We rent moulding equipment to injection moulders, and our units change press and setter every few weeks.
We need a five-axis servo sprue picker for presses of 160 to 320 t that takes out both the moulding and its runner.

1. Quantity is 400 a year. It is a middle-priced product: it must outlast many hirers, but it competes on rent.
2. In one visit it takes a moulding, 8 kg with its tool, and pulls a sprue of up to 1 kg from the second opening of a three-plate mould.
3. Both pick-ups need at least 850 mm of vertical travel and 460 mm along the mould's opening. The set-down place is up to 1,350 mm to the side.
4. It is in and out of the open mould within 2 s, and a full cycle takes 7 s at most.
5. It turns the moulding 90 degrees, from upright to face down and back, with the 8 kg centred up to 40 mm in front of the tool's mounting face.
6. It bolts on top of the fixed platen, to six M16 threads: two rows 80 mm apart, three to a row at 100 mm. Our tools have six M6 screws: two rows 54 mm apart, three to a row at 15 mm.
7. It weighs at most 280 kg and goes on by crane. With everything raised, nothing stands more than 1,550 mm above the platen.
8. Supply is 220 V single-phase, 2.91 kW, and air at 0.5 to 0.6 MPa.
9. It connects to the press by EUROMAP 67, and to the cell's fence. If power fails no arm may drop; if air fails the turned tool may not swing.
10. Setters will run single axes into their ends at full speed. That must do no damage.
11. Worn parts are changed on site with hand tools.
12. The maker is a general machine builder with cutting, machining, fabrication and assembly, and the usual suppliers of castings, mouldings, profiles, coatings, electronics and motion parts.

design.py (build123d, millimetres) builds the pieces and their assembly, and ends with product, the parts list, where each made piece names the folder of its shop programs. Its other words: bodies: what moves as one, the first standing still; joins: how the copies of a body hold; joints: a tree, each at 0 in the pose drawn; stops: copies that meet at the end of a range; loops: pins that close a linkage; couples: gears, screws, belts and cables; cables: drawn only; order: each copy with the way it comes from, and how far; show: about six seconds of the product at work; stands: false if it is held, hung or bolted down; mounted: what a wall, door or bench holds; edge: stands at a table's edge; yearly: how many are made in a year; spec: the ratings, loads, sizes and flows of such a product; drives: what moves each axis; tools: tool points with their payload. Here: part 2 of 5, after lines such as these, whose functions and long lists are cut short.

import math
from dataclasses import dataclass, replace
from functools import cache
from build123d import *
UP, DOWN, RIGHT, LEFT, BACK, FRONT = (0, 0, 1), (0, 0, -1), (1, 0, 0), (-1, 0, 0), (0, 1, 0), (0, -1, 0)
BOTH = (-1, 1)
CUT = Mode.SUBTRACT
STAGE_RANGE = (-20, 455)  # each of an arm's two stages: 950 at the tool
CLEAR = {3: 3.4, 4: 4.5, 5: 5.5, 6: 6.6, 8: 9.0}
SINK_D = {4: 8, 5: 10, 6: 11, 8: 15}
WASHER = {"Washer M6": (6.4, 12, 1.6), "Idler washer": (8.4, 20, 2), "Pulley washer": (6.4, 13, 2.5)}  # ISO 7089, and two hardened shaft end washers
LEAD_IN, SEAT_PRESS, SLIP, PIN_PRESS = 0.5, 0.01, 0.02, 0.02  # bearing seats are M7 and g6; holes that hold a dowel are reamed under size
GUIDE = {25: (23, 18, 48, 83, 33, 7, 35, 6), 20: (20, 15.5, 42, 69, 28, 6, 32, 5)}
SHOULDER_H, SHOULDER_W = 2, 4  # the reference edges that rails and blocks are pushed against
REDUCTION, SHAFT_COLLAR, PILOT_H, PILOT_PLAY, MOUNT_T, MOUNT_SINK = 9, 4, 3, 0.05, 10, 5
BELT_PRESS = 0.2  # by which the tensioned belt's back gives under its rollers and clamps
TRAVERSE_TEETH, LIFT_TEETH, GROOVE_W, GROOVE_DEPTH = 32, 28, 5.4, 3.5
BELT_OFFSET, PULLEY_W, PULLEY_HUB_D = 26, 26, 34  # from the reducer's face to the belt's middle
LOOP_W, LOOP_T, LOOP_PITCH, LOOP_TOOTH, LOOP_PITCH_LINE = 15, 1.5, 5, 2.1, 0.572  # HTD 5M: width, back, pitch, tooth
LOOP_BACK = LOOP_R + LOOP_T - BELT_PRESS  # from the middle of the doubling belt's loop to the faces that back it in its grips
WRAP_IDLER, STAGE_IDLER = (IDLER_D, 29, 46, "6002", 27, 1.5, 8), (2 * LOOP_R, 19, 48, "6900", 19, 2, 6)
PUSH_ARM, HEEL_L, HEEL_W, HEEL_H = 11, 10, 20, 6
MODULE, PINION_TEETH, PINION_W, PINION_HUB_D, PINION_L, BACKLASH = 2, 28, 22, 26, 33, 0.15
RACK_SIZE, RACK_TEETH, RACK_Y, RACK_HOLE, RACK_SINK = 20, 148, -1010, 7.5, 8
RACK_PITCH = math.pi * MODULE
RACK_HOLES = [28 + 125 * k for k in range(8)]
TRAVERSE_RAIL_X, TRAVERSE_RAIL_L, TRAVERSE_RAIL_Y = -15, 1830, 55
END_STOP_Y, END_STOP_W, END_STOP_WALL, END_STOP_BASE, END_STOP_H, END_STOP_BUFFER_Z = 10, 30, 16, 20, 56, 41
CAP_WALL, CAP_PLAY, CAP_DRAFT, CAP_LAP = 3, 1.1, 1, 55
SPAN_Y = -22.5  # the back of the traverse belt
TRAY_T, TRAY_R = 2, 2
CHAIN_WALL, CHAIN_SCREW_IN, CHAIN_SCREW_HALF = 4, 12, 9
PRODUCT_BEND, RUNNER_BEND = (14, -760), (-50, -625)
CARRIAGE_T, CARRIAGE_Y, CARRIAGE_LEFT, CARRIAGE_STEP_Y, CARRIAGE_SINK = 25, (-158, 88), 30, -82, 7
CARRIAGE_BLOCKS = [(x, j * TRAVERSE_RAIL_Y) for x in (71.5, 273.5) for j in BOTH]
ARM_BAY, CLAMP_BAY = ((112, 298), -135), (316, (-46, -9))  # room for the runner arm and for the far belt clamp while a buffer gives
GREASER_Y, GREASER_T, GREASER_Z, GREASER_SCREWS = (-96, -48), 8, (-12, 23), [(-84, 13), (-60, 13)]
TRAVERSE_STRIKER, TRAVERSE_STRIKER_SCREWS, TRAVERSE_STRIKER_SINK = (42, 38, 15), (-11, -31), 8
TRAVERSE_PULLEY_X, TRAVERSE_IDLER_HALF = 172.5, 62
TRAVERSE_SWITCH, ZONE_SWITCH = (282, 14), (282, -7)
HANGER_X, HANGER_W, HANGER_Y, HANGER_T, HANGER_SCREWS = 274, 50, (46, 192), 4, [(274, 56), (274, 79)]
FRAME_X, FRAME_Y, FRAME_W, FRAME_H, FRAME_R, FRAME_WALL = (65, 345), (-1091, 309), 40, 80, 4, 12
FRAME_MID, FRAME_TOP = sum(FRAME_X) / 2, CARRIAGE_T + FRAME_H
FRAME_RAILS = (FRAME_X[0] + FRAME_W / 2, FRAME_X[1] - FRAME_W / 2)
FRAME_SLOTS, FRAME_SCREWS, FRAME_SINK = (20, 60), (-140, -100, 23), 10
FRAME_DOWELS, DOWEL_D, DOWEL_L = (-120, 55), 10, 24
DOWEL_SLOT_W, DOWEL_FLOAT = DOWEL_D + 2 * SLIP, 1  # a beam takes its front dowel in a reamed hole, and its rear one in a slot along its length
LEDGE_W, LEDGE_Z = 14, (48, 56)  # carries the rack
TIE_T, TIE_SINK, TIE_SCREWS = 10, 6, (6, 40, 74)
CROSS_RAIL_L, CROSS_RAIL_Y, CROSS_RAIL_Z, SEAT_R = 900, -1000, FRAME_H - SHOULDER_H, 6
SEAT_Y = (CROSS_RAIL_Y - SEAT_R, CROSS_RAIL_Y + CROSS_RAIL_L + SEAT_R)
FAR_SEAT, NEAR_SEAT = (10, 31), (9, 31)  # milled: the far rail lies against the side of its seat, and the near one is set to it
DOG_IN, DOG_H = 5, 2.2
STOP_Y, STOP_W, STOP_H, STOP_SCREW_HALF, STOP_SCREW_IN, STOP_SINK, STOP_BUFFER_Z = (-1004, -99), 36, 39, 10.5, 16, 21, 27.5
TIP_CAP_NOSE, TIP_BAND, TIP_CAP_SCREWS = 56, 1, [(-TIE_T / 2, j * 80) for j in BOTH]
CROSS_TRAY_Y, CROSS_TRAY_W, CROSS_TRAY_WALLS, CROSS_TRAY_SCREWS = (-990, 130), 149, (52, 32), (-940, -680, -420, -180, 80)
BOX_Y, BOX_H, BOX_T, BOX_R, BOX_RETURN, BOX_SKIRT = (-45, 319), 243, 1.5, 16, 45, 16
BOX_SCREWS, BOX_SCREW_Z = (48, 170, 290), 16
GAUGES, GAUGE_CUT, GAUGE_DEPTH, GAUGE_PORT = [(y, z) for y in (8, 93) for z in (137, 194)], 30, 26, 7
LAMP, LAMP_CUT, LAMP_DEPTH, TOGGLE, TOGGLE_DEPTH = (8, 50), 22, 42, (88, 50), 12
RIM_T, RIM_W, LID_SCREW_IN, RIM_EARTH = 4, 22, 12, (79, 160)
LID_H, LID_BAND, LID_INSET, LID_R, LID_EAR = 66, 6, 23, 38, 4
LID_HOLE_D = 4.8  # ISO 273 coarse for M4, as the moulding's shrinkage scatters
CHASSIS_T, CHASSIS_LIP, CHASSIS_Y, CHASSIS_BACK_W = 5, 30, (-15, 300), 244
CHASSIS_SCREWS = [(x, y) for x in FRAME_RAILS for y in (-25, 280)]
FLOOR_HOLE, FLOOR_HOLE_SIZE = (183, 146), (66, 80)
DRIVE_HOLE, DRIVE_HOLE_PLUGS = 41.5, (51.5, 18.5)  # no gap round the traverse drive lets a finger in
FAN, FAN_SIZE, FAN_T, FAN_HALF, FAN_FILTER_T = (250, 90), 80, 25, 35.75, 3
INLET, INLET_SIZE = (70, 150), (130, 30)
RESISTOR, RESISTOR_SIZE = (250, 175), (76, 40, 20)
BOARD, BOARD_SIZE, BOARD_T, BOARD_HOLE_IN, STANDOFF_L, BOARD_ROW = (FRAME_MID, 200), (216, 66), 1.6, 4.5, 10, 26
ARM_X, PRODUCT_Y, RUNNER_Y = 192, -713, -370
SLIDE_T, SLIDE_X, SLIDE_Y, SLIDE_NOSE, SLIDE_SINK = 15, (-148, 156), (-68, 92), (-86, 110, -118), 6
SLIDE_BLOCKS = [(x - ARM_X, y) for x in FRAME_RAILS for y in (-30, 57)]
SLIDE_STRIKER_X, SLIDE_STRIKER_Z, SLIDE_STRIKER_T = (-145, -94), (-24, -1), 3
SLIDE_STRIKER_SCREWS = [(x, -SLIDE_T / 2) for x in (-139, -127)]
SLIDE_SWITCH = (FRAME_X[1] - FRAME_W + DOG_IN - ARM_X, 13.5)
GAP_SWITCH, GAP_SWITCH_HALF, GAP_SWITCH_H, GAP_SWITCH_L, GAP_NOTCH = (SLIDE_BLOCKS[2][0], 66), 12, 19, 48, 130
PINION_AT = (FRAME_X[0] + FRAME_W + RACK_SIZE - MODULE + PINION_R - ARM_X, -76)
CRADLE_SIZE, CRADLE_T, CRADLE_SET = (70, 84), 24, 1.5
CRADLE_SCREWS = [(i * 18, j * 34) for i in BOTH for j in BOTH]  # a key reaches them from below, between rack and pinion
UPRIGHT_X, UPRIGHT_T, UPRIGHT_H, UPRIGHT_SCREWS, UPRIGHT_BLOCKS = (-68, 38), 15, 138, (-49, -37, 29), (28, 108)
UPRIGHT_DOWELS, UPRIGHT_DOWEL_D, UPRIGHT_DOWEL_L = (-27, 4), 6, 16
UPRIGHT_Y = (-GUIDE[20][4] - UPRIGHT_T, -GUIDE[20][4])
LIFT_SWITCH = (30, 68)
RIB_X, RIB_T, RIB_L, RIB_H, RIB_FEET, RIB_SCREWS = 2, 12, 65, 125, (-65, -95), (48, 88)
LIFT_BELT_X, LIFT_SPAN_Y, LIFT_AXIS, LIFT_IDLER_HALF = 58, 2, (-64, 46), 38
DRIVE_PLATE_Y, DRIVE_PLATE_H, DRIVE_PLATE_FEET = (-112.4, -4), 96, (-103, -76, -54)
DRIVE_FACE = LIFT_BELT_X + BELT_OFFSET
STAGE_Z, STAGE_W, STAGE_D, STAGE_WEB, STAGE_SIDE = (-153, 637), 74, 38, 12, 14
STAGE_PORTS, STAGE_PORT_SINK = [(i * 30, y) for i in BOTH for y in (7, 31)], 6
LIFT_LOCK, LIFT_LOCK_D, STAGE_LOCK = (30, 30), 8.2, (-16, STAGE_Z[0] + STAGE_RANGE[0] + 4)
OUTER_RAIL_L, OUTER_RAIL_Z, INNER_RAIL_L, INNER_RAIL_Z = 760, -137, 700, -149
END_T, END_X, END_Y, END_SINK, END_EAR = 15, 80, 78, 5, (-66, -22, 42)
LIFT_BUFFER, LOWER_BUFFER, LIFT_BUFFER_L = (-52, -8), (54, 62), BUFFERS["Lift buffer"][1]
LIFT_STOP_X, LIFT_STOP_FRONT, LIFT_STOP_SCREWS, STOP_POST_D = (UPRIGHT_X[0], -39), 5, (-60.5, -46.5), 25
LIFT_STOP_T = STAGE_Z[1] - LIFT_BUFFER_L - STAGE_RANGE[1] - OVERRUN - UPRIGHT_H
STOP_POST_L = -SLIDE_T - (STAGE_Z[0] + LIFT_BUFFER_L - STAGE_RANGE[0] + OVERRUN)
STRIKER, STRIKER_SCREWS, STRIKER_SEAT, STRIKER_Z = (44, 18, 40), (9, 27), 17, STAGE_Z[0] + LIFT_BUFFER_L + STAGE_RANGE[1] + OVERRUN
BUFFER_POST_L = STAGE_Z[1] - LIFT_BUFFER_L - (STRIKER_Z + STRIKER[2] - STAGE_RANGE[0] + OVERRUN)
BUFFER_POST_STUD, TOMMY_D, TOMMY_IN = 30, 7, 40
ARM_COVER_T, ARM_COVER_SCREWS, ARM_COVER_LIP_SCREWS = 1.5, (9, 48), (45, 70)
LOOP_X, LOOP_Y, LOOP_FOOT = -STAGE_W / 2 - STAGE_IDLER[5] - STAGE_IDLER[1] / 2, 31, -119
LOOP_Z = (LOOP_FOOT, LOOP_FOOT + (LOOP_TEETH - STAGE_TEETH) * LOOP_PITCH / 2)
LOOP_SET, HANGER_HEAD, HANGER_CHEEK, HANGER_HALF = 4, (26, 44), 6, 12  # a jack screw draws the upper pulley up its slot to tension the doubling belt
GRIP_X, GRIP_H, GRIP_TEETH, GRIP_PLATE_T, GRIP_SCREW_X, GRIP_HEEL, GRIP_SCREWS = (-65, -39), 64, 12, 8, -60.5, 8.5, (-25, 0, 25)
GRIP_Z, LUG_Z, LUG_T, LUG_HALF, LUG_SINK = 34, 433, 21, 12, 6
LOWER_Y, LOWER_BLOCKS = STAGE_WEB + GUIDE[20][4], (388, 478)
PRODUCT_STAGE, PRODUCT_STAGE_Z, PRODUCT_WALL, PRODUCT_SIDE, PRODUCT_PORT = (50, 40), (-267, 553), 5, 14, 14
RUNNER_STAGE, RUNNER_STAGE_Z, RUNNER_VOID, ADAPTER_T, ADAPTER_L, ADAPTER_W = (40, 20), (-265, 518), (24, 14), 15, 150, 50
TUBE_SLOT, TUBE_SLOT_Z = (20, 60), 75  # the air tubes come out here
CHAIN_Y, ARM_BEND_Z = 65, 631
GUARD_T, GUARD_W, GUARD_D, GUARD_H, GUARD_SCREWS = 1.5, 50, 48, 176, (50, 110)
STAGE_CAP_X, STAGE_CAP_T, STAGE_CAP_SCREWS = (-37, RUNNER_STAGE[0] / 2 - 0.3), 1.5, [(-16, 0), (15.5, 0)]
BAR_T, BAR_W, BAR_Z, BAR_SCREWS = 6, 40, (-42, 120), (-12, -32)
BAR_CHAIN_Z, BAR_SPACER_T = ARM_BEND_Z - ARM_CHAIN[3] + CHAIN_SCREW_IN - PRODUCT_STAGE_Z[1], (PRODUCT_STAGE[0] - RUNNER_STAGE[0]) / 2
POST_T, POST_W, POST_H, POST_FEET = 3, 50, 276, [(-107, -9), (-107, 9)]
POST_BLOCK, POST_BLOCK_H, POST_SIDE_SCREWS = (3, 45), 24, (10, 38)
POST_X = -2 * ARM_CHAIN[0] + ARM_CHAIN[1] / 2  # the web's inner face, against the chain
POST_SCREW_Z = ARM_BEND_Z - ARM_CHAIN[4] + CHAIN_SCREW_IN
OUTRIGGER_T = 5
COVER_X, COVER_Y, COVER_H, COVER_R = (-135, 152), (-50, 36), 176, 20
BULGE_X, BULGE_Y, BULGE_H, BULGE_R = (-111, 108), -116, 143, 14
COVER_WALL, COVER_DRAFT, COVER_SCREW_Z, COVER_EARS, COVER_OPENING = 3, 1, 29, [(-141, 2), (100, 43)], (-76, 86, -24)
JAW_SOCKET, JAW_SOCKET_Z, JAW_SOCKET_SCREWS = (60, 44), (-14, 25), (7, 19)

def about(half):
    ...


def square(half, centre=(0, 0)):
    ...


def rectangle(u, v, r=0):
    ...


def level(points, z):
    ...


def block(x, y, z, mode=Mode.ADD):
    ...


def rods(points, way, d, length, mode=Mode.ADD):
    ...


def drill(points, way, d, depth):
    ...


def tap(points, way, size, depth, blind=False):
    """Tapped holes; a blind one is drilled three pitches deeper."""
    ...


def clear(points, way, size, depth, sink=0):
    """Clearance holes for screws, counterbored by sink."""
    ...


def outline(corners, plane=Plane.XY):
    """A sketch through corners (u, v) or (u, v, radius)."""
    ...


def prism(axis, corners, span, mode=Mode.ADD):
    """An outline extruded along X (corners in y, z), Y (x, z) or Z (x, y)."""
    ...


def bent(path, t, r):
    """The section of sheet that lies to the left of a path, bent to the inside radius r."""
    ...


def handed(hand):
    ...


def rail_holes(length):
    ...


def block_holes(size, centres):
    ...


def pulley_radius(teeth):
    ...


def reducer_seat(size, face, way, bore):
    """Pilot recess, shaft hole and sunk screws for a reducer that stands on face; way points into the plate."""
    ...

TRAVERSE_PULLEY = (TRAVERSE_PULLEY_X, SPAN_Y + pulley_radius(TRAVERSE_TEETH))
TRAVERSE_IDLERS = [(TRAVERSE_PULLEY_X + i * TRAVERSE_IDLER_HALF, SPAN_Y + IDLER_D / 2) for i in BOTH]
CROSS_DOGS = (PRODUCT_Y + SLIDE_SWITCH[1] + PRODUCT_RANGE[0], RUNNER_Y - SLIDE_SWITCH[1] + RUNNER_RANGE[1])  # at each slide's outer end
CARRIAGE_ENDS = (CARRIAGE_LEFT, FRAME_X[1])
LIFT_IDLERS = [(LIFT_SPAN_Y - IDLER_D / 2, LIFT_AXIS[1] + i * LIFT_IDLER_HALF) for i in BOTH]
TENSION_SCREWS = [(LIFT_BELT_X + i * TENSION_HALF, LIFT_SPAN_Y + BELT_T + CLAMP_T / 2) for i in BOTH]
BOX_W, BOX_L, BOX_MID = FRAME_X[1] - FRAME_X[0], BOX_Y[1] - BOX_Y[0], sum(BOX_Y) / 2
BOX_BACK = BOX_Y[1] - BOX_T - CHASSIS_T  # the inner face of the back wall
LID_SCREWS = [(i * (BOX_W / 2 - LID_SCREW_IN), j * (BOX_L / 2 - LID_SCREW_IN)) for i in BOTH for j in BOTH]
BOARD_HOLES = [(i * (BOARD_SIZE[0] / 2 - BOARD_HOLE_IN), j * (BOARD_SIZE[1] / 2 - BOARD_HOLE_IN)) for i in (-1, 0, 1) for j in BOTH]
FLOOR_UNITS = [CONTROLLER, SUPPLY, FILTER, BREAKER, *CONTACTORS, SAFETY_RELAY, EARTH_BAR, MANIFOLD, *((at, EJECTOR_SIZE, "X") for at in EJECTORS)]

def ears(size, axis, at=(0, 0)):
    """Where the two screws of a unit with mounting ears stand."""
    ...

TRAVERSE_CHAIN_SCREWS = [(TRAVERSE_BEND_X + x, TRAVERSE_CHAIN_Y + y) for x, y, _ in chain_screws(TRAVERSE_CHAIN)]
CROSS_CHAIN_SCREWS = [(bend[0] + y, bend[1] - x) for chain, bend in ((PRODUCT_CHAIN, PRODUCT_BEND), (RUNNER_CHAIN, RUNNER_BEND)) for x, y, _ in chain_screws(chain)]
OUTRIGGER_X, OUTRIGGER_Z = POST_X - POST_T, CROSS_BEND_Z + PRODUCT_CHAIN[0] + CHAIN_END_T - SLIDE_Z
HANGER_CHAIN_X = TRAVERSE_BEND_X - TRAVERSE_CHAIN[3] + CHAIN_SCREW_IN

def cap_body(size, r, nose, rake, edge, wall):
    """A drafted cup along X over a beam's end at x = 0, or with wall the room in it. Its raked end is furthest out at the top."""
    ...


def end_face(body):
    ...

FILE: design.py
def make_rack():
    """Its back is x = 0; it begins in the middle of a tooth."""
    lean, line = math.tan(math.radians(20)), RACK_SIZE - MODULE
    mouth, floor = RACK_PITCH / 4 + MODULE * lean, RACK_PITCH / 4 - 1.25 * MODULE * lean
    gap = [(RACK_SIZE, -mouth), (line - 1.25 * MODULE, -floor), (line - 1.25 * MODULE, floor), (RACK_SIZE, mouth)]
    teeth = [(x, (k + 0.5) * RACK_PITCH + y) for k in range(RACK_TEETH) for x, y in gap]
    length = RACK_TEETH * RACK_PITCH
    with BuildPart() as rack:
        with BuildSketch():
            Polygon((0, 0), (RACK_SIZE, 0), *teeth, (RACK_SIZE, length), (0, length), align=None)
        extrude(amount=RACK_SIZE)
        clear([(RACK_HOLE, y, RACK_SIZE) for y in RACK_HOLES], DOWN, 5, RACK_SIZE, RACK_SINK)
    return rack.part


# ================================================================ carriage and crosswise frame

def make_carriage_plate():
    depth, (x, y) = CARRIAGE_T - MOUNT_T, TRAVERSE_PULLEY
    lane, room = (SPAN_Y - 7, SPAN_Y + 6.5), WRAP_IDLER[2] / 2 + 2
    reach, edge = TRAVERSE_IDLER_HALF + room, TRAVERSE_RAIL_Y + GUIDE[25][2] / 2
    (left, right), (front, back), ((a, b), bay), (notch, (c, d)) = FRAME_X, CARRIAGE_Y, ARM_BAY, CLAMP_BAY
    with BuildPart() as plate:
        prism("Z", [(left, front, 3), (a, front, 3), (a, bay, 10), (b, bay, 10), (b, front, 3), (right, front, 3), (right, c, 1), (notch, c, 9), (notch, d, 9), (right, d, 1),
                    (right, back, 3), (CARRIAGE_LEFT, back, 3), (CARRIAGE_LEFT, CARRIAGE_STEP_Y, 3), (left, CARRIAGE_STEP_Y, 12)], (0, CARRIAGE_T))
        for span in ((-edge - SHOULDER_W, -edge), (edge, edge + SHOULDER_W)):
            block((CARRIAGE_BLOCKS[0][0], CARRIAGE_BLOCKS[-1][0] + 30), span, (-SHOULDER_H, 0))
        block((CARRIAGE_LEFT, FRAME_X[1]), lane, (0, depth), CUT)  # the belt's lane, and the pocket of the three wheels
        prism("Z", rectangle((x - reach, x + reach), (lane[0], TRAVERSE_IDLERS[0][1] + room), room), (0, depth), CUT)
        drill([(x, y, 0)], UP, 2 * pulley_radius(TRAVERSE_TEETH) + 12, depth)
        reducer_seat(80, (x, y, CARRIAGE_T), DOWN, PULLEY_HUB_D + 4)
        tap(level(TRAVERSE_IDLERS, CARRIAGE_T), DOWN, 8, MOUNT_T)
        tap(level([TRAVERSE_SWITCH, ZONE_SWITCH], CARRIAGE_T), DOWN, 8, CARRIAGE_T)
        tap([(right, *p) for p in GREASER_SCREWS], LEFT, 4, 9.5, blind=True)
        tap(level(HANGER_SCREWS, CARRIAGE_T), DOWN, 5, 12, blind=True)
        tap([(edge + i * s, END_STOP_Y, 0) for edge, i in zip(CARRIAGE_ENDS, BOTH) for s in TRAVERSE_STRIKER_SCREWS], UP, 8, 15.5, blind=True)
        clear(level(block_holes(25, CARRIAGE_BLOCKS), CARRIAGE_T), DOWN, 6, CARRIAGE_T, CARRIAGE_SINK)
        clear([(x, y, 0) for x in FRAME_RAILS for y in FRAME_SCREWS], UP, 8, CARRIAGE_T, FRAME_SINK)
        drill([(x, y, 0) for x in FRAME_RAILS for y in FRAME_DOWELS], UP, DOWEL_D - PIN_PRESS, CARRIAGE_T)
    return plate.part


def make_traverse_striker():
    """Under the carriage plate, z = 0, and flush with its end, x = 0: it takes the lower part of the buffer's face"""
    length, width, height = TRAVERSE_STRIKER
    with BuildPart() as striker:
        prism("Z", rectangle((-length, 0), about(width / 2), 1), (-height, 0))
        clear([(x, 0, -height) for x in TRAVERSE_STRIKER_SCREWS], UP, 8, height, TRAVERSE_STRIKER_SINK)
    return striker.part


def make_chain_hanger():
    with BuildPart() as hanger:
        prism("Z", rectangle((HANGER_X - HANGER_W / 2, HANGER_X + HANGER_W / 2), HANGER_Y, 5), (0, HANGER_T))
        clear(level(HANGER_SCREWS, 0), UP, 5, HANGER_T)
        tap([(HANGER_CHAIN_X, y, 0) for _, y in TRAVERSE_CHAIN_SCREWS], UP, 4, HANGER_T)  # the chain's moving end
    return hanger.part


def frame_section():
    """The extrusion of the frame, from its outer face at x = 0: two T-slots, a ledge, and two hollows."""
    slots = [(x, z + dz, 0.5) for z in FRAME_SLOTS[::-1] for x, dz in ((0, 3), (3, 3), (3, 6), (8, 6), (8, -6), (3, -6), (3, -3), (0, -3))]
    ledge = [(FRAME_W, LEDGE_Z[0], 2), (FRAME_W + LEDGE_W, LEDGE_Z[0], 1), (FRAME_W + LEDGE_W, LEDGE_Z[1], 1), (FRAME_W, LEDGE_Z[1])]
    outer = [(0, 0, FRAME_R), (FRAME_W, 0, 1), *ledge, (FRAME_W, FRAME_H, 1), (0, FRAME_H, FRAME_R), *slots]
    hollows = [rectangle((FRAME_WALL, FRAME_W - 6), z, 2) for z in ((FRAME_WALL, (FRAME_H - FRAME_WALL) / 2), ((FRAME_H + FRAME_WALL) / 2, FRAME_H - FRAME_WALL))]
    return outer, hollows


def frame_beam(seat):
    """What both beams have: the section, the rail's seat, and the holes for carriage, rail, box and ties."""
    outer, hollows = frame_section()
    mid = FRAME_W / 2
    prism("Y", outer, FRAME_Y)
    for hollow in hollows:
        prism("Y", hollow, FRAME_Y, CUT)
    prism("Z", rectangle(seat, SEAT_Y, SEAT_R), (CROSS_RAIL_Z, FRAME_H), CUT)
    tap([(mid, y, 0) for y in FRAME_SCREWS], UP, 8, FRAME_WALL)
    (front, rear), r = FRAME_DOWELS, DOWEL_SLOT_W / 2
    drill([(mid, front, 0)], UP, DOWEL_D + SLIP, FRAME_WALL)
    prism("Z", rectangle((mid - r, mid + r), (rear - DOWEL_FLOAT - r, rear + DOWEL_FLOAT + r), r), (0, FRAME_WALL), CUT)
    tap([(mid, y, FRAME_H) for y in [CROSS_RAIL_Y + s for s in rail_holes(CROSS_RAIL_L)] + sorted({y for _, y in CHASSIS_SCREWS})], DOWN, 5, FRAME_WALL)
    for y, way in zip(FRAME_Y, (BACK, FRONT)):
        tap([(mid, y, z) for z in TIE_SCREWS], way, 6, 14, blind=True)


def make_far_beam():
    with BuildPart() as beam:
        frame_beam(FAR_SEAT)
        tap([(FRAME_W + RACK_HOLE, RACK_Y + y, LEDGE_Z[1]) for y in RACK_HOLES], DOWN, 5, LEDGE_Z[1] - LEDGE_Z[0])
        tap([(FRAME_W / 2 + i * STOP_SCREW_HALF, y + j * STOP_SCREW_IN, FRAME_H) for i in BOTH for y, j in zip(STOP_Y, BOTH)], DOWN, 6, 9, blind=True)
        tap([(0, y, FRAME_H / 2) for y in CROSS_TRAY_SCREWS], RIGHT, 5, 12, blind=True)
    return beam.part


def make_near_beam():
    with BuildPart() as beam:
        frame_beam(NEAR_SEAT)
        tap([(FRAME_W - DOG_IN, y, FRAME_H) for y in CROSS_DOGS], DOWN, 4, 8, blind=True)
        mirror(about=Plane.YZ, mode=Mode.REPLACE)
    return beam.part


def tie_holes():
    return [(x - FRAME_MID, z - FRAME_H / 2) for x in FRAME_RAILS for z in TIE_SCREWS]


def make_tie_plate():
    with BuildPart() as tie:
        prism("Z", rectangle(about(BOX_W / 2), about(FRAME_H / 2), FRAME_R), (0, TIE_T))
        clear(level(tie_holes(), TIE_T), DOWN, 6, TIE_T)
        drill(level(tie_holes(), TIE_T), DOWN, SINK_D[6] - 0.5, TIE_SINK)
        tap([(x, -FRAME_H / 2, TIE_T + z) for z, x in TIP_CAP_SCREWS], BACK, 4, 9, blind=True)
    return tie.part


def make_slide_stop():
    """y = 0 is the face that carries the buffer."""
    with BuildPart() as stop:
        prism("X", [(-40, 0), (-8, 0), (0, 18), (0, STOP_H, 1), (-24, STOP_H, 3), (-40, 20, 3)], about(STOP_W / 2))
        clear([(i * STOP_SCREW_HALF, -STOP_SCREW_IN, STOP_H) for i in BOTH], DOWN, 6, STOP_H, STOP_SINK)
        tap([(0, 0, STOP_BUFFER_Z)], FRONT, 6, 12, blind=True)
    return stop.part


def tip_cap_skin(wall=0):
    return cap_body((BOX_W, FRAME_H), FRAME_R + CAP_WALL + 1, TIP_CAP_NOSE, 14, 6.5, wall)


def tip_cap_outside():
    skin, w, h = tip_cap_skin(), BOX_W / 2 + CAP_PLAY + CAP_WALL + TIP_BAND, FRAME_H / 2 + CAP_PLAY + CAP_WALL + TIP_BAND
    face = end_face(skin)
    with BuildPart() as cap:
        extrude(outline(rectangle(about(w), about(h), FRAME_R + CAP_WALL + 2), Plane.YZ.offset(-CAP_LAP)), 36, taper=CAP_DRAFT)  # raised band at the rim,
        prism("Y", [(-CAP_LAP, -20), (-CAP_LAP + 24, -22), (-CAP_LAP + 37, -38), (-CAP_LAP + 37, 38), (-CAP_LAP + 24, 30), (-CAP_LAP, 28)], about(BOX_W),
              CUT)  # over the top and the bottom
        add(skin)
        extrude(outline(rectangle(about(76), (-8, 18), 3), face), -0.6, taper=20, mode=CUT)  # name panel
        for x in (-47, 0, 47):  # three gills over it and three under it
            for corners in ([(x - 4, 24), (x + 1, 24), (x + 5, 35), (x, 35)], [(x + 5, -32), (x + 10, -32), (x + 1, -14), (x - 4, -14)]):
                extrude(outline(corners, face), -0.9, taper=20, mode=CUT)
    return cap.part


def make_tip_cap(drilled=True):
    with BuildPart() as cap:
        add(tip_cap_outside())
        add(tip_cap_skin(CAP_WALL), mode=CUT)
        if drilled:
            clear(level(TIP_CAP_SCREWS, -FRAME_H / 2), DOWN, 4, 2 * CAP_WALL)
    return cap.part


def make_cross_tray():
    """x = 0 lies against the far beam."""
    with BuildPart() as tray:
        prism("Y", bent([(-CROSS_TRAY_W, CROSS_TRAY_WALLS[1]), (-CROSS_TRAY_W, 0), (0, 0), (0, CROSS_TRAY_WALLS[0])], TRAY_T, TRAY_R), CROSS_TRAY_Y)
        clear([(0, y, FRAME_H / 2) for y in CROSS_TRAY_SCREWS], LEFT, 5, TRAY_T)
        clear([(x - FRAME_X[0], y, 0) for x, y in CROSS_CHAIN_SCREWS], UP, 4, TRAY_T)
    return tray.part


# ================================================================ control box

def grommet_hole(at, size):
    return rectangle(*((middle - s / 2, middle + s / 2) for middle, s in zip(at, size)), 8)


def make_box_chassis():
    left, right, t = FRAME_X[0] + BOX_T, FRAME_X[1] - BOX_T, CHASSIS_T
    back, (x, y) = (FRAME_MID - CHASSIS_BACK_W / 2, FRAME_MID + CHASSIS_BACK_W / 2), TRAVERSE_PULLEY
    with BuildPart() as chassis:
        prism("Y", bent([(left, CHASSIS_LIP), (left, 0), (right, 0), (right, CHASSIS_LIP)], t, t), CHASSIS_Y)
        prism("X", bent([(CHASSIS_Y[1], 0), (BOX_BACK + t, 0), (BOX_BACK + t, BOX_H - RIM_T - 1)], t, t), back)
        prism("Z", [(left + 12, CHASSIS_Y[0]), (left + 12, BOX_Y[0] + 3, 4), (right - 12, BOX_Y[0] + 3, 4), (right - 12, CHASSIS_Y[0])], (0, t))
        prism("Z", rectangle((x - DRIVE_HOLE, x + DRIVE_HOLE), (y - DRIVE_HOLE, y + DRIVE_HOLE), 3), (0, t), CUT)  # the traverse drive stands through the floor
        prism("Z", rectangle((x, x + DRIVE_HOLE_PLUGS[0]), (y - DRIVE_HOLE_PLUGS[1], y + DRIVE_HOLE_PLUGS[1]), 1), (0, t), CUT)
        prism("Z", grommet_hole(FLOOR_HOLE, FLOOR_HOLE_SIZE), (0, t), CUT)
        for k in range(12):  # air outlets behind the controller's heat sink
            prism("Y", rectangle((FRAME_MID - 91 + 16 * k, FRAME_MID - 85 + 16 * k), (40, 140), 3), (BOX_BACK, BOX_BACK + t), CUT)
        clear(level(CHASSIS_SCREWS, 0), UP, 5, t)
        tap([(*p, t) for at, size, axis in FLOOR_UNITS for p in ears(size, axis, at)], DOWN, 4, t)
        drill([(BOARD[0] + x, BOX_BACK, BOARD[1] + z) for x, z in BOARD_HOLES], BACK, 4.2, t)
        for x, way in ((left, RIGHT), (right, LEFT)):
            tap([(x, y, BOX_SCREW_Z) for y in BOX_SCREWS], way, 4, t)
    return chassis.part


def make_box_shell():
    (left, right), (front, back), t = FRAME_X, BOX_Y, BOX_T
    with BuildPart() as shell:
        prism("Z", bent([(left + BOX_RETURN, back), (left, back), (left, front), (right, front), (right, back), (right - BOX_RETURN, back)], t, BOX_R - t), (0, BOX_H))
        block(FRAME_X, (front, front + 27), (0, BOX_SKIRT), CUT)
        for y, z in GAUGES:
            block((right - t, right), (y - GAUGE_CUT / 2, y + GAUGE_CUT / 2), (z - GAUGE_CUT / 2, z + GAUGE_CUT / 2), CUT)
        drill([(right, *LAMP)], LEFT, LAMP_CUT + 0.3, t)
        drill([(right, *TOGGLE)], LEFT, 6.3, t)
        for x, way in ((left, RIGHT), (right, LEFT)):
            clear([(x, y, BOX_SCREW_Z) for y in BOX_SCREWS], way, 4, t)
        # Fan grille, the braking resistor's screws and the cable inlet
        clear([(left, *p) for p in square(FAN_HALF, FAN) + ears(RESISTOR_SIZE, "X", RESISTOR)], RIGHT, 4, t)
        for k in range(-4, 5):
            half = math.sqrt(36 ** 2 - (7.5 * k) ** 2) // 1
            prism("X", rectangle((FAN[0] - half, FAN[0] + half), (FAN[1] + 7.5 * k - 2.5, FAN[1] + 7.5 * k + 2.5), 2.5), (left, left + t), CUT)
        prism("X", grommet_hole(INLET, INLET_SIZE), (left, left + t), CUT)
    return shell.part


def make_box_rim():
    """Stitch-welded into the top of the shell; it takes the lid's screws and the shell's earth"""
    w, l = BOX_W / 2 - BOX_T, BOX_L / 2 - BOX_T
    with BuildPart() as rim:
        prism("Z", rectangle(about(w), about(l), BOX_R - BOX_T), (-RIM_T, 0))
        prism("Z", rectangle(about(w - RIM_W), about(l - RIM_W), 15), (-RIM_T, 0), CUT)
        tap(level([*LID_SCREWS, (RIM_EARTH[0] - FRAME_MID, RIM_EARTH[1] - BOX_MID)], 0), DOWN, 4, RIM_T)
    return rim.part


def lid_skin(wall=0):
    w, l, lean = BOX_W / 2 - wall, BOX_L / 2 - wall, LID_INSET / (LID_H - LID_BAND)
    rows = [(0, 0), (LID_BAND, 0.2), (LID_H - wall, LID_INSET - wall * lean)]
    with BuildPart() as skin:
        loft([outline(rectangle(about(w - inset), about(l - inset), BOX_R - wall), Plane.XY.offset(z)) for z, inset in rows], ruled=True)
        fillet(skin.faces().sort_by(Axis.Z)[-1].edges(), 12 - wall)
        floor, half = LID_H - 6 - wall, BOX_W / 2 - LID_INSET - LID_R + wall / 3
        prism("Y", [(-half - 12, floor + 12), (-half, floor, 10), (half, floor, 10), (half + 12, floor + 12)], about(BOX_L), CUT)  # the valley between two ridges
    return skin.part


def lid_outside():
    with BuildPart() as lid:
        add(lid_skin())
        with Locations(*level(LID_SCREWS, LID_EAR)):
            Cone(5, 6, LID_H, align=(Align.CENTER, Align.CENTER, Align.MIN), mode=CUT)  # the screws' wells
    return lid.part


def make_box_lid():
    with BuildPart() as room:
        add(lid_skin(COVER_WALL))
        for x, y in LID_SCREWS:
            with Locations((x, y, 0)):
                Cone(7.6, 8.6, LID_H, align=(Align.CENTER, Align.CENTER, Align.MIN), mode=CUT)
    with BuildPart() as lid:
        add(lid_outside())
        add(room.part, mode=CUT)
        drill(level(LID_SCREWS, 0), UP, LID_HOLE_D, LID_EAR)
    return lid.part


def make_relay_board():
    with BuildPart() as board:
        prism("Z", rectangle(about(BOARD_SIZE[0] / 2), about(BOARD_SIZE[1] / 2), 2), (0, BOARD_T))
        drill(level(BOARD_HOLES, 0), UP, 3.2, BOARD_T)
    return board.part


# ================================================================ slides

def slide_feet():
    """The screws from below into the upright and its rib."""
    return [(x, sum(UPRIGHT_Y) / 2) for x in UPRIGHT_SCREWS] + [(RIB_X, y) for y in RIB_FEET]


def upright_dowels():
    return [(x, sum(UPRIGHT_Y) / 2) for x in UPRIGHT_DOWELS]


def lift_stop_screws():
    return [(x, sum(UPRIGHT_Y) / 2) for x in LIFT_STOP_SCREWS]


def cradle_screws():
    return [(PINION_AT[0] + x, PINION_AT[1] + y) for x, y in CRADLE_SCREWS]

def slide_plate(hand):
    (left, right), (outer, inner), (nose_left, nose_right, nose), z = SLIDE_X, SLIDE_Y, SLIDE_NOSE, (-SLIDE_T, 0)
    wall, bay = DRIVE_FACE - MOUNT_T, UPRIGHT_Y[1] - 1
    opening = [(88, inner, 3), (88, -4, 6), (wall, -4, 2), (wall, -46, 6), (40, -46, 6), (40, -20, 2), (26, -20, 2), (26, bay, 4), (-26, bay, 4), (-26, -7, 2),
               (LIFT_STOP_X[1], -7, 4), (LIFT_STOP_X[1], LIFT_STOP_FRONT, 3), (-70, LIFT_STOP_FRONT, 6), (-70, inner, 3)]
    far, near = SLIDE_BLOCKS[0][0] + GUIDE[20][2] / 2, SLIDE_BLOCKS[-1][0] - GUIDE[20][2] / 2
    with BuildPart() as plate:
        prism("Z", [(left, outer, 3), (nose_left, outer, 8), (nose_left, nose, 8), (nose_right, nose, 8), (nose_right, outer, 8), (right, outer, 3), (right, inner, 3),
                    *opening, (left, inner, 3)], z)
        for span in ((far, far + SHOULDER_W), (near - SHOULDER_W, near)):
            block(span, (SLIDE_BLOCKS[0][1] - 24, SLIDE_BLOCKS[-1][1] + 24), (-SLIDE_T - SHOULDER_H, -SLIDE_T))
        drill([(*PINION_AT, 0)], DOWN, 63, SLIDE_T)
        drill(level(upright_dowels(), 0), DOWN, UPRIGHT_DOWEL_D - PIN_PRESS, SLIDE_T)
        clear([(*LIFT_BUFFER, 0)], DOWN, 6, SLIDE_T, SLIDE_SINK + 1)
        clear(level(block_holes(20, SLIDE_BLOCKS), 0), DOWN, 5, SLIDE_T, SLIDE_SINK)
        clear(level(slide_feet(), -SLIDE_T), UP, 6, SLIDE_T, SLIDE_SINK + 1)
        clear([(DRIVE_FACE - MOUNT_T / 2, y, -SLIDE_T) for y in DRIVE_PLATE_FEET], UP, 5, SLIDE_T, SLIDE_SINK)
        tap(level(cradle_screws(), 0), DOWN, 6, SLIDE_T)
        tap([(x, CHAIN_Y + y, 0) for x, y in POST_FEET], DOWN, 5, SLIDE_T)
        tap(level(COVER_EARS, 0), DOWN, 4, SLIDE_T)
        tap([(*SLIDE_SWITCH, 0)], DOWN, 8, SLIDE_T)
        tap([(right, SLIDE_SWITCH[1], -SLIDE_T / 2)], LEFT, 6, 12, blind=True)  # for the transport strap
        tap([(x, outer, h) for x, h in SLIDE_STRIKER_SCREWS], BACK, 4, 8.5, blind=True)
        if hand > 0:
            tap([(GAP_SWITCH[0], GAP_SWITCH[1] + j * GAP_SWITCH_HALF, 0) for j in BOTH], DOWN, 4, SLIDE_T)
        else:
            tap([(GAP_SWITCH[0], inner, -SLIDE_T / 2)], FRONT, 6, 12, blind=True)
        handed(hand)
    return plate.part


def make_product_slide():
    return slide_plate(1)


def make_runner_slide():
    return slide_plate(-1)


def make_slide_striker():
    """On the outer edge of a slide: it takes the whole face of the buffer, and keeps it off the guide block's end cap"""
    t = SLIDE_STRIKER_T
    with BuildPart() as striker:
        prism("Y", rectangle(SLIDE_STRIKER_X, SLIDE_STRIKER_Z, 2), about(t / 2))
        clear([(x, -t / 2, z) for x, z in SLIDE_STRIKER_SCREWS], BACK, 4, t)
    return striker.part


def upright_block_holes():
    return block_holes(20, [(0, z) for z in UPRIGHT_BLOCKS])


def make_upright(hand=1):
    """Carries the middle stage's two blocks"""
    back, front = UPRIGHT_Y
    with BuildPart() as upright:
        prism("Y", [(UPRIGHT_X[0], 0), (UPRIGHT_X[1], 0), (UPRIGHT_X[1], UPRIGHT_H, 5), (UPRIGHT_X[0], UPRIGHT_H, 1)], UPRIGHT_Y)
        block((GUIDE[20][2] / 2, GUIDE[20][2] / 2 + SHOULDER_W), (front, front + SHOULDER_H), (0, UPRIGHT_H))
        clear([(x, back, z) for x, z in upright_block_holes()], BACK, 5, UPRIGHT_T, SLIDE_SINK)
        clear([(GRIP_SCREW_X, back, GRIP_Z + z) for z in GRIP_SCREWS], BACK, 4, UPRIGHT_T, END_SINK)
        clear([(RIB_X, front, z) for z in RIB_SCREWS], FRONT, 6, UPRIGHT_T, SLIDE_SINK + 1)
        tap([(LIFT_SWITCH[0], back, LIFT_SWITCH[1])], BACK, 8, UPRIGHT_T)
        drill([(LIFT_LOCK[0], back, LIFT_LOCK[1])], BACK, LIFT_LOCK_D, UPRIGHT_T)
        tap([(x, (back + front) / 2, 0) for x in UPRIGHT_SCREWS], UP, 6, 14, blind=True)
        tap(level(lift_stop_screws(), UPRIGHT_H), DOWN, 6, 13, blind=True)
        drill(level(upright_dowels(), 0), UP, UPRIGHT_DOWEL_D + SLIP, UPRIGHT_DOWEL_L / 2 + 4)
        handed(hand)
    return upright.part


def make_runner_upright():
    return make_upright(-1)


def make_lift_stop():
    """On top of the upright, z = 0: the middle stage's upper buffer lands on it"""
    with BuildPart() as stop:
        prism("Z", rectangle(about((LIFT_STOP_X[1] - LIFT_STOP_X[0]) / 2), (UPRIGHT_Y[0], LIFT_STOP_FRONT), 2), (0, LIFT_STOP_T))
        clear([(x - sum(LIFT_STOP_X) / 2, y, LIFT_STOP_T) for x, y in lift_stop_screws()], DOWN, 6, LIFT_STOP_T, SLIDE_SINK + 1)
    return stop.part


def make_stop_post():
    """Hangs under the slide: the middle stage's lower buffer rises against it"""
    with BuildPart() as post:
        rods([(0, 0, 0)], DOWN, STOP_POST_D, STOP_POST_L)
        tap([(0, 0, 0)], DOWN, 6, 14, blind=True)
    return post.part


def make_rib():
    """Braces the upright; x runs away from it"""
    with BuildPart() as rib:
        prism("Y", [(0, 0), (RIB_L, 0), (RIB_L, 24, 5), (14, RIB_H, 5), (0, RIB_H)], about(RIB_T / 2))
        tap([(UPRIGHT_Y[0] - y, 0, 0) for y in RIB_FEET], UP, 6, 14, blind=True)
        tap([(0, 0, z) for z in RIB_SCREWS], RIGHT, 6, 14, blind=True)
    return rib.part


def make_drive_plate(hand=1):
    """Carries the lift's reducer on x = 0, and both idlers"""
    with BuildPart() as plate:
        prism("X", [(DRIVE_PLATE_Y[0], 0), (DRIVE_PLATE_Y[1], 0), (DRIVE_PLATE_Y[1], DRIVE_PLATE_H, 6), (-50, DRIVE_PLATE_H, 10), (DRIVE_PLATE_Y[0] + 2, 84, 12),
                    (DRIVE_PLATE_Y[0], COVER_SCREW_Z + 3)], (-MOUNT_T, 0))
        reducer_seat(80, (0, *LIFT_AXIS), LEFT, PULLEY_HUB_D + 4)
        tap([(0, y, z) for y, z in LIFT_IDLERS], LEFT, 8, MOUNT_T)
        tap([(-MOUNT_T / 2, y, 0) for y in DRIVE_PLATE_FEET], UP, 5, 12, blind=True)
        tap([(-MOUNT_T / 2, DRIVE_PLATE_Y[0], COVER_SCREW_Z)], BACK, 4, 9, blind=True)
        handed(hand)
    return plate.part


def make_runner_drive_plate():
    return make_drive_plate(-1)


def make_cradle():
    """Hangs the crosswise reducer under its slide; the slots set the pinion's mesh"""
    with BuildPart() as cradle:
        prism("Z", rectangle(about(CRADLE_SIZE[0] / 2), about(CRADLE_SIZE[1] / 2), 5), (-MOUNT_T, CRADLE_T - MOUNT_T))
        drill([(0, 0, 0)], UP, 62, CRADLE_T)
        reducer_seat(60, (0, 0, 0), DOWN, PINION_HUB_D + 4)
        with BuildSketch(Plane.XY.offset(-MOUNT_T)):
            with Locations(*CRADLE_SCREWS):
                SlotCenterToCenter(2 * CRADLE_SET, CLEAR[6])
        extrude(amount=CRADLE_T, mode=CUT)
    return cradle.part


def make_chain_post():
    """A channel that holds the foot of the arm's chain; x = 0 is the inside of its web."""
    w, t, depth = POST_W / 2, POST_T, POST_BLOCK[1]
    with BuildPart() as post:
        prism("Z", bent([(depth, w), (-t, w), (-t, -w), (depth, -w)], t, t), (0, POST_H))
        prism("Y", [(depth, 110), (depth, POST_H), (14, POST_H)], about(w), CUT)
        prism("X", rectangle(about(w - 2 * t - 4), (35, 100), 5), (-t, 0), CUT)  # the tubes pass here
        clear([(x, -w, POST_BLOCK_H / 2) for x in POST_SIDE_SCREWS], BACK, 4, POST_W)
        clear([(0, j * CHAIN_SCREW_HALF, POST_SCREW_Z) for j in BOTH], LEFT, 4, t)
    return post.part


def make_post_block():
    """The chain post's foot, screwed between its flanges"""
    w = POST_W / 2 - POST_T - 0.1
    with BuildPart() as foot:
        prism("Z", rectangle(POST_BLOCK, about(w), 1), (0, POST_BLOCK_H))
        clear([(x - POST_X, y, 0) for x, y in POST_FEET], UP, 5, POST_BLOCK_H)
        for j in BOTH:
            tap([(x, j * w, POST_BLOCK_H / 2) for x in POST_SIDE_SCREWS], (0, -j, 0), 4, 8, blind=True)
    return foot.part


def make_outrigger(bend=PRODUCT_BEND):
    """Takes the moving end of the product arm's crosswise chain"""
    t, lane = OUTRIGGER_T, bend[0] - ARM_X - OUTRIGGER_X
    with BuildPart() as arm:
        prism("Y", bent([(lane - 20, 0), (0, 0), (0, POST_SCREW_Z - OUTRIGGER_Z + 10)], t, t), about(POST_W / 2 - 2 * POST_T))
        clear([(0, j * CHAIN_SCREW_HALF, POST_SCREW_Z - OUTRIGGER_Z) for j in BOTH], LEFT, 4, t)
        tap([(lane + i * CHAIN_SCREW_HALF, 0, 0) for i in BOTH], UP, 4, t)
    return arm.part


def make_runner_outrigger():
    """It crosses the product chain's lane behind that chain's moving end, where no upper run ever lies"""
    return make_outrigger(RUNNER_BEND)


def cover_skin(wall=0):
    """The tall hood beside the arm, and the bulge over the drives."""
    hoods = []
    for x, y, height, r in ((COVER_X, COVER_Y, COVER_H, COVER_R), (BULGE_X, (BULGE_Y, COVER_Y[0] + 30), BULGE_H, BULGE_R)):
        with BuildPart() as hood:
            extrude(outline(rectangle((x[0] + wall, x[1] - wall), (y[0] + wall, y[1] - wall), r - wall)), height - wall, taper=COVER_DRAFT)
            fillet(hood.faces().sort_by(Axis.Z)[-1].edges(), r - 4 - wall)
        hoods.append(hood.part)
    with BuildPart() as skin:
        add(hoods)
    return skin.part


def cover_outside(hand=1):
    """The skin with its two ears, and the panel sunk in its end."""
    lean, (y0, y1) = math.tan(math.radians(COVER_DRAFT)), COVER_Y
    with BuildPart() as skin:
        add(cover_skin())
        for x, y in COVER_EARS:
            prism("Z", rectangle((x - 6, x + 10), (y - 10, y + 6), 3), (0, COVER_WALL))
        panel = Plane((COVER_X[1], (y0 + y1) / 2, 0), x_dir=BACK, z_dir=(1, 0, lean))
        extrude(outline([(-16, 24), (16, 24), (18, COVER_H), (-18, COVER_H)], panel.offset(-0.8)), 5, mode=CUT)
        handed(hand)
    return skin.part


def make_drive_cover(hand=1, drilled=True):
    (y, z), (left, right, back) = LIFT_AXIS, COVER_OPENING
    with BuildPart() as cover:
        add(cover_outside())
        add(cover_skin(COVER_WALL), mode=CUT)
        loft([outline(rectangle((left - grow, right + grow), (back - grow, 60), 6), Plane.XY.offset(h)) for h, grow in ((0, 4), (COVER_H + 1, 0))],
             mode=CUT)  # the arm passes here
        prism("X", [(y - 46, 0), (y + 46, 0), (y + 43, z + 62, 8), (y - 43, z + 62, 8)], (BULGE_X[1] - 22, COVER_X[1] + 1), CUT)  # the lift motor comes out here
        prism("X", [(-42, 0), (-8, 0), (-10, 62, 8), (-40, 62, 8)], (COVER_X[0] - 1, COVER_X[0] + 20), CUT)  # cables go in here
        if hand > 0:
            prism("Y", [(GAP_NOTCH - 4, 0), (GAP_NOTCH + 4, 0), (GAP_NOTCH + 3.5, 13, 3), (GAP_NOTCH - 3.5, 13, 3)], (COVER_Y[1] - 12, COVER_Y[1] + 1),
                  CUT)  # the gap switch's lead
        clear(level(COVER_EARS, 0), UP, 4, COVER_WALL)
        if drilled:
            clear([(DRIVE_FACE - MOUNT_T / 2, BULGE_Y, COVER_SCREW_Z)], BACK, 4, 2 * COVER_WALL)
            drill([(LIFT_LOCK[0], BULGE_Y, LIFT_LOCK[1])], BACK, 10, 2 * COVER_WALL)  # the lock pin goes in here
        handed(hand)
    return cover.part


def make_runner_drive_cover():
    return make_drive_cover(-1)


# ================================================================ arms

def stage_section():
    """The middle stage's extrusion, from its back at x = 0: a web with a shoulder for each of the two rails, between two hollow sides."""
    w, inner, rail = STAGE_W / 2, STAGE_W / 2 - STAGE_SIDE, GUIDE[20][0] / 2
    shoulder = lambda face, side: [(face, rail), (face + side * SHOULDER_H, rail), (face + side * SHOULDER_H, rail + SHOULDER_W), (face, rail + SHOULDER_W)]
    half = [(0, 21.5), (1.2, 22.5), (1.2, 24), (0, 25), (0, w, 2), (STAGE_D, w, 2), (STAGE_D, inner, 1), (STAGE_WEB, inner, 0.8)]
    outer = half + shoulder(STAGE_WEB, 1)[::-1] + [(x, -y, *r) for x, y, *r in half[::-1]] + shoulder(0, -1)
    return outer, [rectangle((13, 24), y, 2) for y in ((inner + 3, w - 3), (3 - w, -inner - 3))]


def make_middle_stage():
    outer, hollows = stage_section()
    with BuildPart() as stage:
        prism("Z", outer, STAGE_Z)
        for hollow in hollows:
            prism("Z", hollow, STAGE_Z, CUT)
        tap([(0, 0, z + s) for z, length in ((OUTER_RAIL_Z, OUTER_RAIL_L), (INNER_RAIL_Z, INNER_RAIL_L)) for s in rail_holes(length)], RIGHT, 5, STAGE_WEB)
        for j in BOTH:  # on both sides, so that one stage serves either arm
            tap([(LOOP_Y, j * STAGE_W / 2, LOOP_Z[0])], (0, -j, 0), 6, STAGE_SIDE)
            tap([(0, j * LIFT_SWITCH[0], LIFT_SWITCH[1] + STAGE_RANGE[0])], RIGHT, 5, 13)
            drill([(0, j * LIFT_LOCK[0], LIFT_LOCK[1] + STAGE_RANGE[0])], RIGHT, LIFT_LOCK_D, STAGE_SIDE)
        with BuildSketch(Plane.XZ):
            with Locations((LOOP_Y, LOOP_Z[1])):
                SlotCenterToCenter(2 * LOOP_SET, CLEAR[6], rotation=90)
        extrude(amount=STAGE_W / 2, both=True, mode=CUT)
        for z, way in zip(STAGE_Z, (UP, DOWN)):
            tap([(y, x, z) for x, y in STAGE_PORTS], way, 6, 17, blind=True)
    return stage.part


def make_end_plate(hand=1):
    """Closes a middle stage at z = 0 and holds the lift belt and the long cover; its ear takes a buffer and the jack screw."""
    w, (ear, back, front) = STAGE_W / 2, END_EAR
    with BuildPart() as plate:
        prism("Z", [(ear, back, 8), (-w - 1, back, 8), (-26, 0, 8), (END_X, 0), (END_X, END_Y, 3), (w, END_Y, 2), (w, STAGE_D, 6), (-30, STAGE_D, 8), (-w, front, 3),
                    (ear, front, 8)], (0, END_T))
        clear(level(STAGE_PORTS, END_T), DOWN, 6, END_T, STAGE_PORT_SINK)
        clear(level(TENSION_SCREWS, END_T), DOWN, 8, END_T)
        tap([(LIFT_BELT_X, TENSION_SCREWS[0][1] + PUSH_ARM, END_T)], DOWN, 6, END_T)  # for the push screw
        clear([(LOOP_X, LOOP_Y, END_T)], DOWN, 6, END_T)
        tap(level([LIFT_BUFFER, LOWER_BUFFER], END_T), DOWN, 6, END_T)
        tap([(END_X, y, END_T / 2) for y in ARM_COVER_SCREWS], LEFT, 4, 6, blind=True)
        tap([(x, END_Y, END_T / 2) for x in ARM_COVER_LIP_SCREWS], FRONT, 4, 6, blind=True)
        handed(hand)
    return plate.part


def make_mirrored_end_plate():
    return make_end_plate(-1)


def make_buffer_post():
    """Hangs under the top end plate, z = 0, and holds a buffer over the lower stage's striker. A bar through its cross hole turns it tight"""
    with BuildPart() as post:
        rods([(0, 0, 0)], DOWN, STOP_POST_D, BUFFER_POST_L)
        for z, way in ((0, DOWN), (-BUFFER_POST_L, UP)):
            tap([(0, 0, z)], way, 6, 17, blind=True)
        drill([(STOP_POST_D / 2, 0, -TOMMY_IN)], LEFT, TOMMY_D, STOP_POST_D)
    return post.part


def make_pulley_hanger():
    """Carries the upper stage pulley's axle on its jack screw. z = 0 lies on the stage's side, and x runs up the arm."""
    (low, high), cheek = HANGER_HEAD, STAGE_IDLER[5] + STAGE_IDLER[4] + WASHER["Pulley washer"][2]
    with BuildPart() as hanger:
        prism("Z", [(-HANGER_HALF, -HANGER_HALF, 6), (high, -HANGER_HALF), (high, HANGER_HALF), (-HANGER_HALF, HANGER_HALF, 6)], (cheek, cheek + HANGER_CHEEK))
        block((low, high), about(HANGER_HALF), (0, cheek))
        clear([(0, 0, cheek)], UP, 6, HANGER_CHEEK)
        tap([(high, 0, -STAGE_W / 2 - LOOP_X)], LEFT, 6, high - low)
    return hanger.part


def make_arm_cover():
    """Its length lies along y; z is the arm's y."""
    t, half = ARM_COVER_T, (STAGE_Z[1] - STAGE_Z[0]) / 2 + END_T
    with BuildPart() as cover:
        prism("Y", bent([(END_X + t, 0), (END_X + t, END_Y + t), (STAGE_W / 2, END_Y + t)], t, 2), about(half))
        clear([(END_X, j * (half - END_T / 2), z) for z in ARM_COVER_SCREWS for j in BOTH], RIGHT, 4, t)
        clear([(x, j * (half - END_T / 2), END_Y) for x in ARM_COVER_LIP_SCREWS for j in BOTH], UP, 4, t)
    return cover.part


def grip_section(right, height):
    """A block that backs the doubling belt at z = 0. Its heel is lower than the belt's back is thick, so that the toothed plate squeezes the belt."""
    left, heel = GRIP_X[0], LOOP_T - BELT_PRESS
    return [(left, -height), (right, -height), (right, 0), (left + GRIP_HEEL, 0), (left + GRIP_HEEL, heel), (left, heel)]


def grip_screws(z):
    return [(GRIP_SCREW_X, y, z) for y in GRIP_SCREWS]


def lug_screws(x):
    return [(x, j * LUG_HALF, LOOP_Y + LOOP_BACK - CHAIN_Y) for j in BOTH]


def make_fixed_grip():
    """Holds the doubling belt's outer run to the upright"""
    height = LOOP_Y - LOOP_BACK - UPRIGHT_Y[1]
    with BuildPart() as grip:
        prism("Y", grip_section(GRIP_X[1], height), about(GRIP_H / 2))
        clear(grip_screws(LOOP_T), DOWN, 4, height + LOOP_T)
    return grip.part


def lug(stage):
    """Holds the doubling belt's inner run to the side of a lower stage"""
    with BuildPart() as part:
        prism("Y", grip_section(-stage[0] / 2, LUG_T), about(GRIP_H / 2))
        clear(grip_screws(LOOP_T), DOWN, 4, LUG_T + LOOP_T)
        clear(lug_screws(GRIP_X[0]), RIGHT, 5, -GRIP_X[0], LUG_SINK)
        if stage == RUNNER_STAGE:
            block((-ADAPTER_W / 2 - 1, 0), about(GRIP_H / 2), (-3.5, 0), CUT)  # room for the adapter
    return part.part


def make_product_lug():
    return lug(PRODUCT_STAGE)


def make_runner_lug():
    return lug(RUNNER_STAGE)


def make_grip_plate():
    """The toothed half of both grips"""
    with BuildPart() as plate:
        prism("Z", rectangle(GRIP_X, about(GRIP_H / 2), 1), (0, GRIP_PLATE_T))
        for k in range(GRIP_TEETH):
            y = (k - (GRIP_TEETH - 1) / 2) * LOOP_PITCH
            prism("Z", rectangle((GRIP_X[0] + GRIP_HEEL - 1.1, GRIP_X[1] + 5), (y - 1.6, y + 1.6), 1.6), (0, LOOP_TOOTH + 0.1), CUT)
        tap(grip_screws(0), UP, 4, GRIP_PLATE_T)
    return plate.part


def product_section():
    """The sides are solid where the blocks' screws pass."""
    (w, d), t = (s / 2 for s in PRODUCT_STAGE), PRODUCT_WALL
    half = [(w - PRODUCT_SIDE, t - d, 2), (w - PRODUCT_SIDE, d - t, 2), (6.5, d - t, 1), (6.5, PRODUCT_PORT - 6, 3), (-6.5, PRODUCT_PORT - 6, 3), (-6.5, d - t, 1)]
    return rectangle(about(w), about(d), 2), [half + [(-x, -y, r) for x, y, r in half]]


def runner_section():
    return rectangle(about(RUNNER_STAGE[0] / 2), about(RUNNER_STAGE[1] / 2), 3.5), [rectangle(about(RUNNER_VOID[0] / 2), about(RUNNER_VOID[1] / 2), 2)]


def tube_slot(y):
    prism("Y", rectangle(about(TUBE_SLOT[0] / 2), (TUBE_SLOT_Z - TUBE_SLOT[1] / 2, TUBE_SLOT_Z + TUBE_SLOT[1] / 2), 6), y, CUT)


def make_product_stage():
    """The product arm's lower stage, from its lower end."""
    (outer, hollows), (w, d), (low, high) = product_section(), (s / 2 for s in PRODUCT_STAGE), PRODUCT_STAGE_Z
    side = CHAIN_Y - LOWER_Y - d
    with BuildPart() as stage:
        prism("Z", outer, (0, high - low))
        prism("Z", hollows[0], (0, high - low), CUT)
        tube_slot((0, d))
        clear([(x, d, z - low) for x, z in block_holes(20, [(0, z) for z in LOWER_BLOCKS])], FRONT, 5, 2 * d)
        tap([(-w, side, LUG_Z + i * LUG_HALF - low) for i in BOTH], RIGHT, 5, PRODUCT_SIDE)
        tap([(w, side, high - low + z) for z in BAR_SCREWS], LEFT, 4, PRODUCT_SIDE)
        tap([(w, side, STRIKER_Z + z - low) for z in STRIKER_SCREWS], LEFT, 6, PRODUCT_SIDE)
        tap([(0, j * PRODUCT_PORT, 0) for j in BOTH], UP, 6, 17, blind=True)
        clear([(STAGE_LOCK[0], d, STAGE_LOCK[1] - low)], FRONT, 5, 2 * d)
    return stage.part


def adapter_screws():
    return [(i * GUIDE[20][6] / 2, z) for i in BOTH for z in LOWER_BLOCKS]


def make_runner_stage():
    """The runner arm's lower stage, from its lower end."""
    (outer, hollows), (w, d), (low, high) = runner_section(), (s / 2 for s in RUNNER_STAGE), RUNNER_STAGE_Z
    wall = w - RUNNER_VOID[0] / 2
    with BuildPart() as stage:
        prism("Z", outer, (0, high - low))
        prism("Z", hollows[0], (0, high - low), CUT)
        tube_slot((-d, 0))
        clear([(x, d, z - low) for x, z in adapter_screws()], FRONT, 4, 2 * d)
        tap([(-w, 0, LUG_Z + i * LUG_HALF - low) for i in BOTH], RIGHT, 5, wall)
        tap([(w, 0, high - low + z) for z in BAR_SCREWS], LEFT, 4, wall)
        tap([(w, 0, STRIKER_Z + z - low) for z in STRIKER_SCREWS], LEFT, 6, wall)
        tap(level(STAGE_CAP_SCREWS, high - low), DOWN, 4, 6, blind=True)
        clear([(STAGE_LOCK[0], d, STAGE_LOCK[1] - low)], FRONT, 5, 2 * d)
        for i in BOTH:
            tap([(i * w, 0, z) for z in JAW_SOCKET_SCREWS], (-i, 0, 0), 5, wall)
    return stage.part


def make_stage_adapter():
    """Between the slim runner stage and its blocks; x runs up the arm"""
    mid = sum(LOWER_BLOCKS) / 2
    with BuildPart() as plate:
        prism("Z", rectangle(about(ADAPTER_L / 2), about(ADAPTER_W / 2), 3), (0, ADAPTER_T))
        clear(level(block_holes(20, [(z - mid, 0) for z in LOWER_BLOCKS]), ADAPTER_T), DOWN, 5, ADAPTER_T, SLIDE_SINK)
        tap([(z - mid, x, ADAPTER_T) for x, z in adapter_screws()], DOWN, 4, ADAPTER_T)
    return plate.part


def make_striker():
    """On the side of a lower stage, x = 0: it lands on the buffer of the bottom end plate, and rises against that of the buffer post"""
    length, width, height = STRIKER
    with BuildPart() as striker:
        block((0, length), about(width / 2), (0, height))
        clear([(length, 0, z) for z in STRIKER_SCREWS], LEFT, 6, length, length - STRIKER_SEAT)
    return striker.part


def make_stage_cap():
    """Closes the runner stage under its chain guard; the tubes and the lead go through it."""
    with BuildPart() as cap:
        prism("Z", rectangle(STAGE_CAP_X, about(GUARD_W / 2 - 2), 2), (0, STAGE_CAP_T))
        prism("Z", rectangle(about(RUNNER_VOID[0] / 2 - 1), about(RUNNER_VOID[1] / 2), 3), (0, STAGE_CAP_T), CUT)
        clear(level(STAGE_CAP_SCREWS, 0), UP, 4, STAGE_CAP_T)
    return cap.part


def make_chain_bar():
    """Stands on the side of a lower stage, x = 0, and carries the guard and the moving end of the arm's chain"""
    with BuildPart() as bar:
        w, (low, high), notch = BAR_W / 2, BAR_Z, RUNNER_STAGE[1] / 2 - 0.5  # the notch clears the runner's adapter
        prism("X", [(-w, low, 3), (notch, low, 3), (notch, -4, 4), (w, -4, 3), (w, high, 3), (-w, high, 3)], (0, BAR_T))
        clear([(0, 0, z) for z in BAR_SCREWS], RIGHT, 4, BAR_T)
        tap([(0, 0, z) for z in GUARD_SCREWS] + [(0, j * CHAIN_SCREW_HALF, BAR_CHAIN_Z) for j in BOTH], RIGHT, 4, BAR_T)
    return bar.part


def make_chain_spacer():
    """Between the product arm's chain bar and its chain's end bracket"""
    with BuildPart() as plate:
        prism("Z", rectangle(about(CHAIN_SCREW_IN), about(BAR_W / 2), 2), (0, BAR_SPACER_T))
        clear([(0, j * CHAIN_SCREW_HALF, 0) for j in BOTH], UP, 4, BAR_SPACER_T)
    return plate.part


def make_chain_guard():
    """A channel on top of a lower stage, round the moving end of its chain; x = 0 lies on the chain bar."""
    w, t = GUARD_W / 2, GUARD_T
    with BuildPart() as guard:
        prism("Z", bent([(t - GUARD_D, -w), (t, -w), (t, w), (t - GUARD_D, w)], t, 2), (2, GUARD_H))
        clear([(0, 0, z) for z in GUARD_SCREWS], RIGHT, 4, t)
    return guard.part
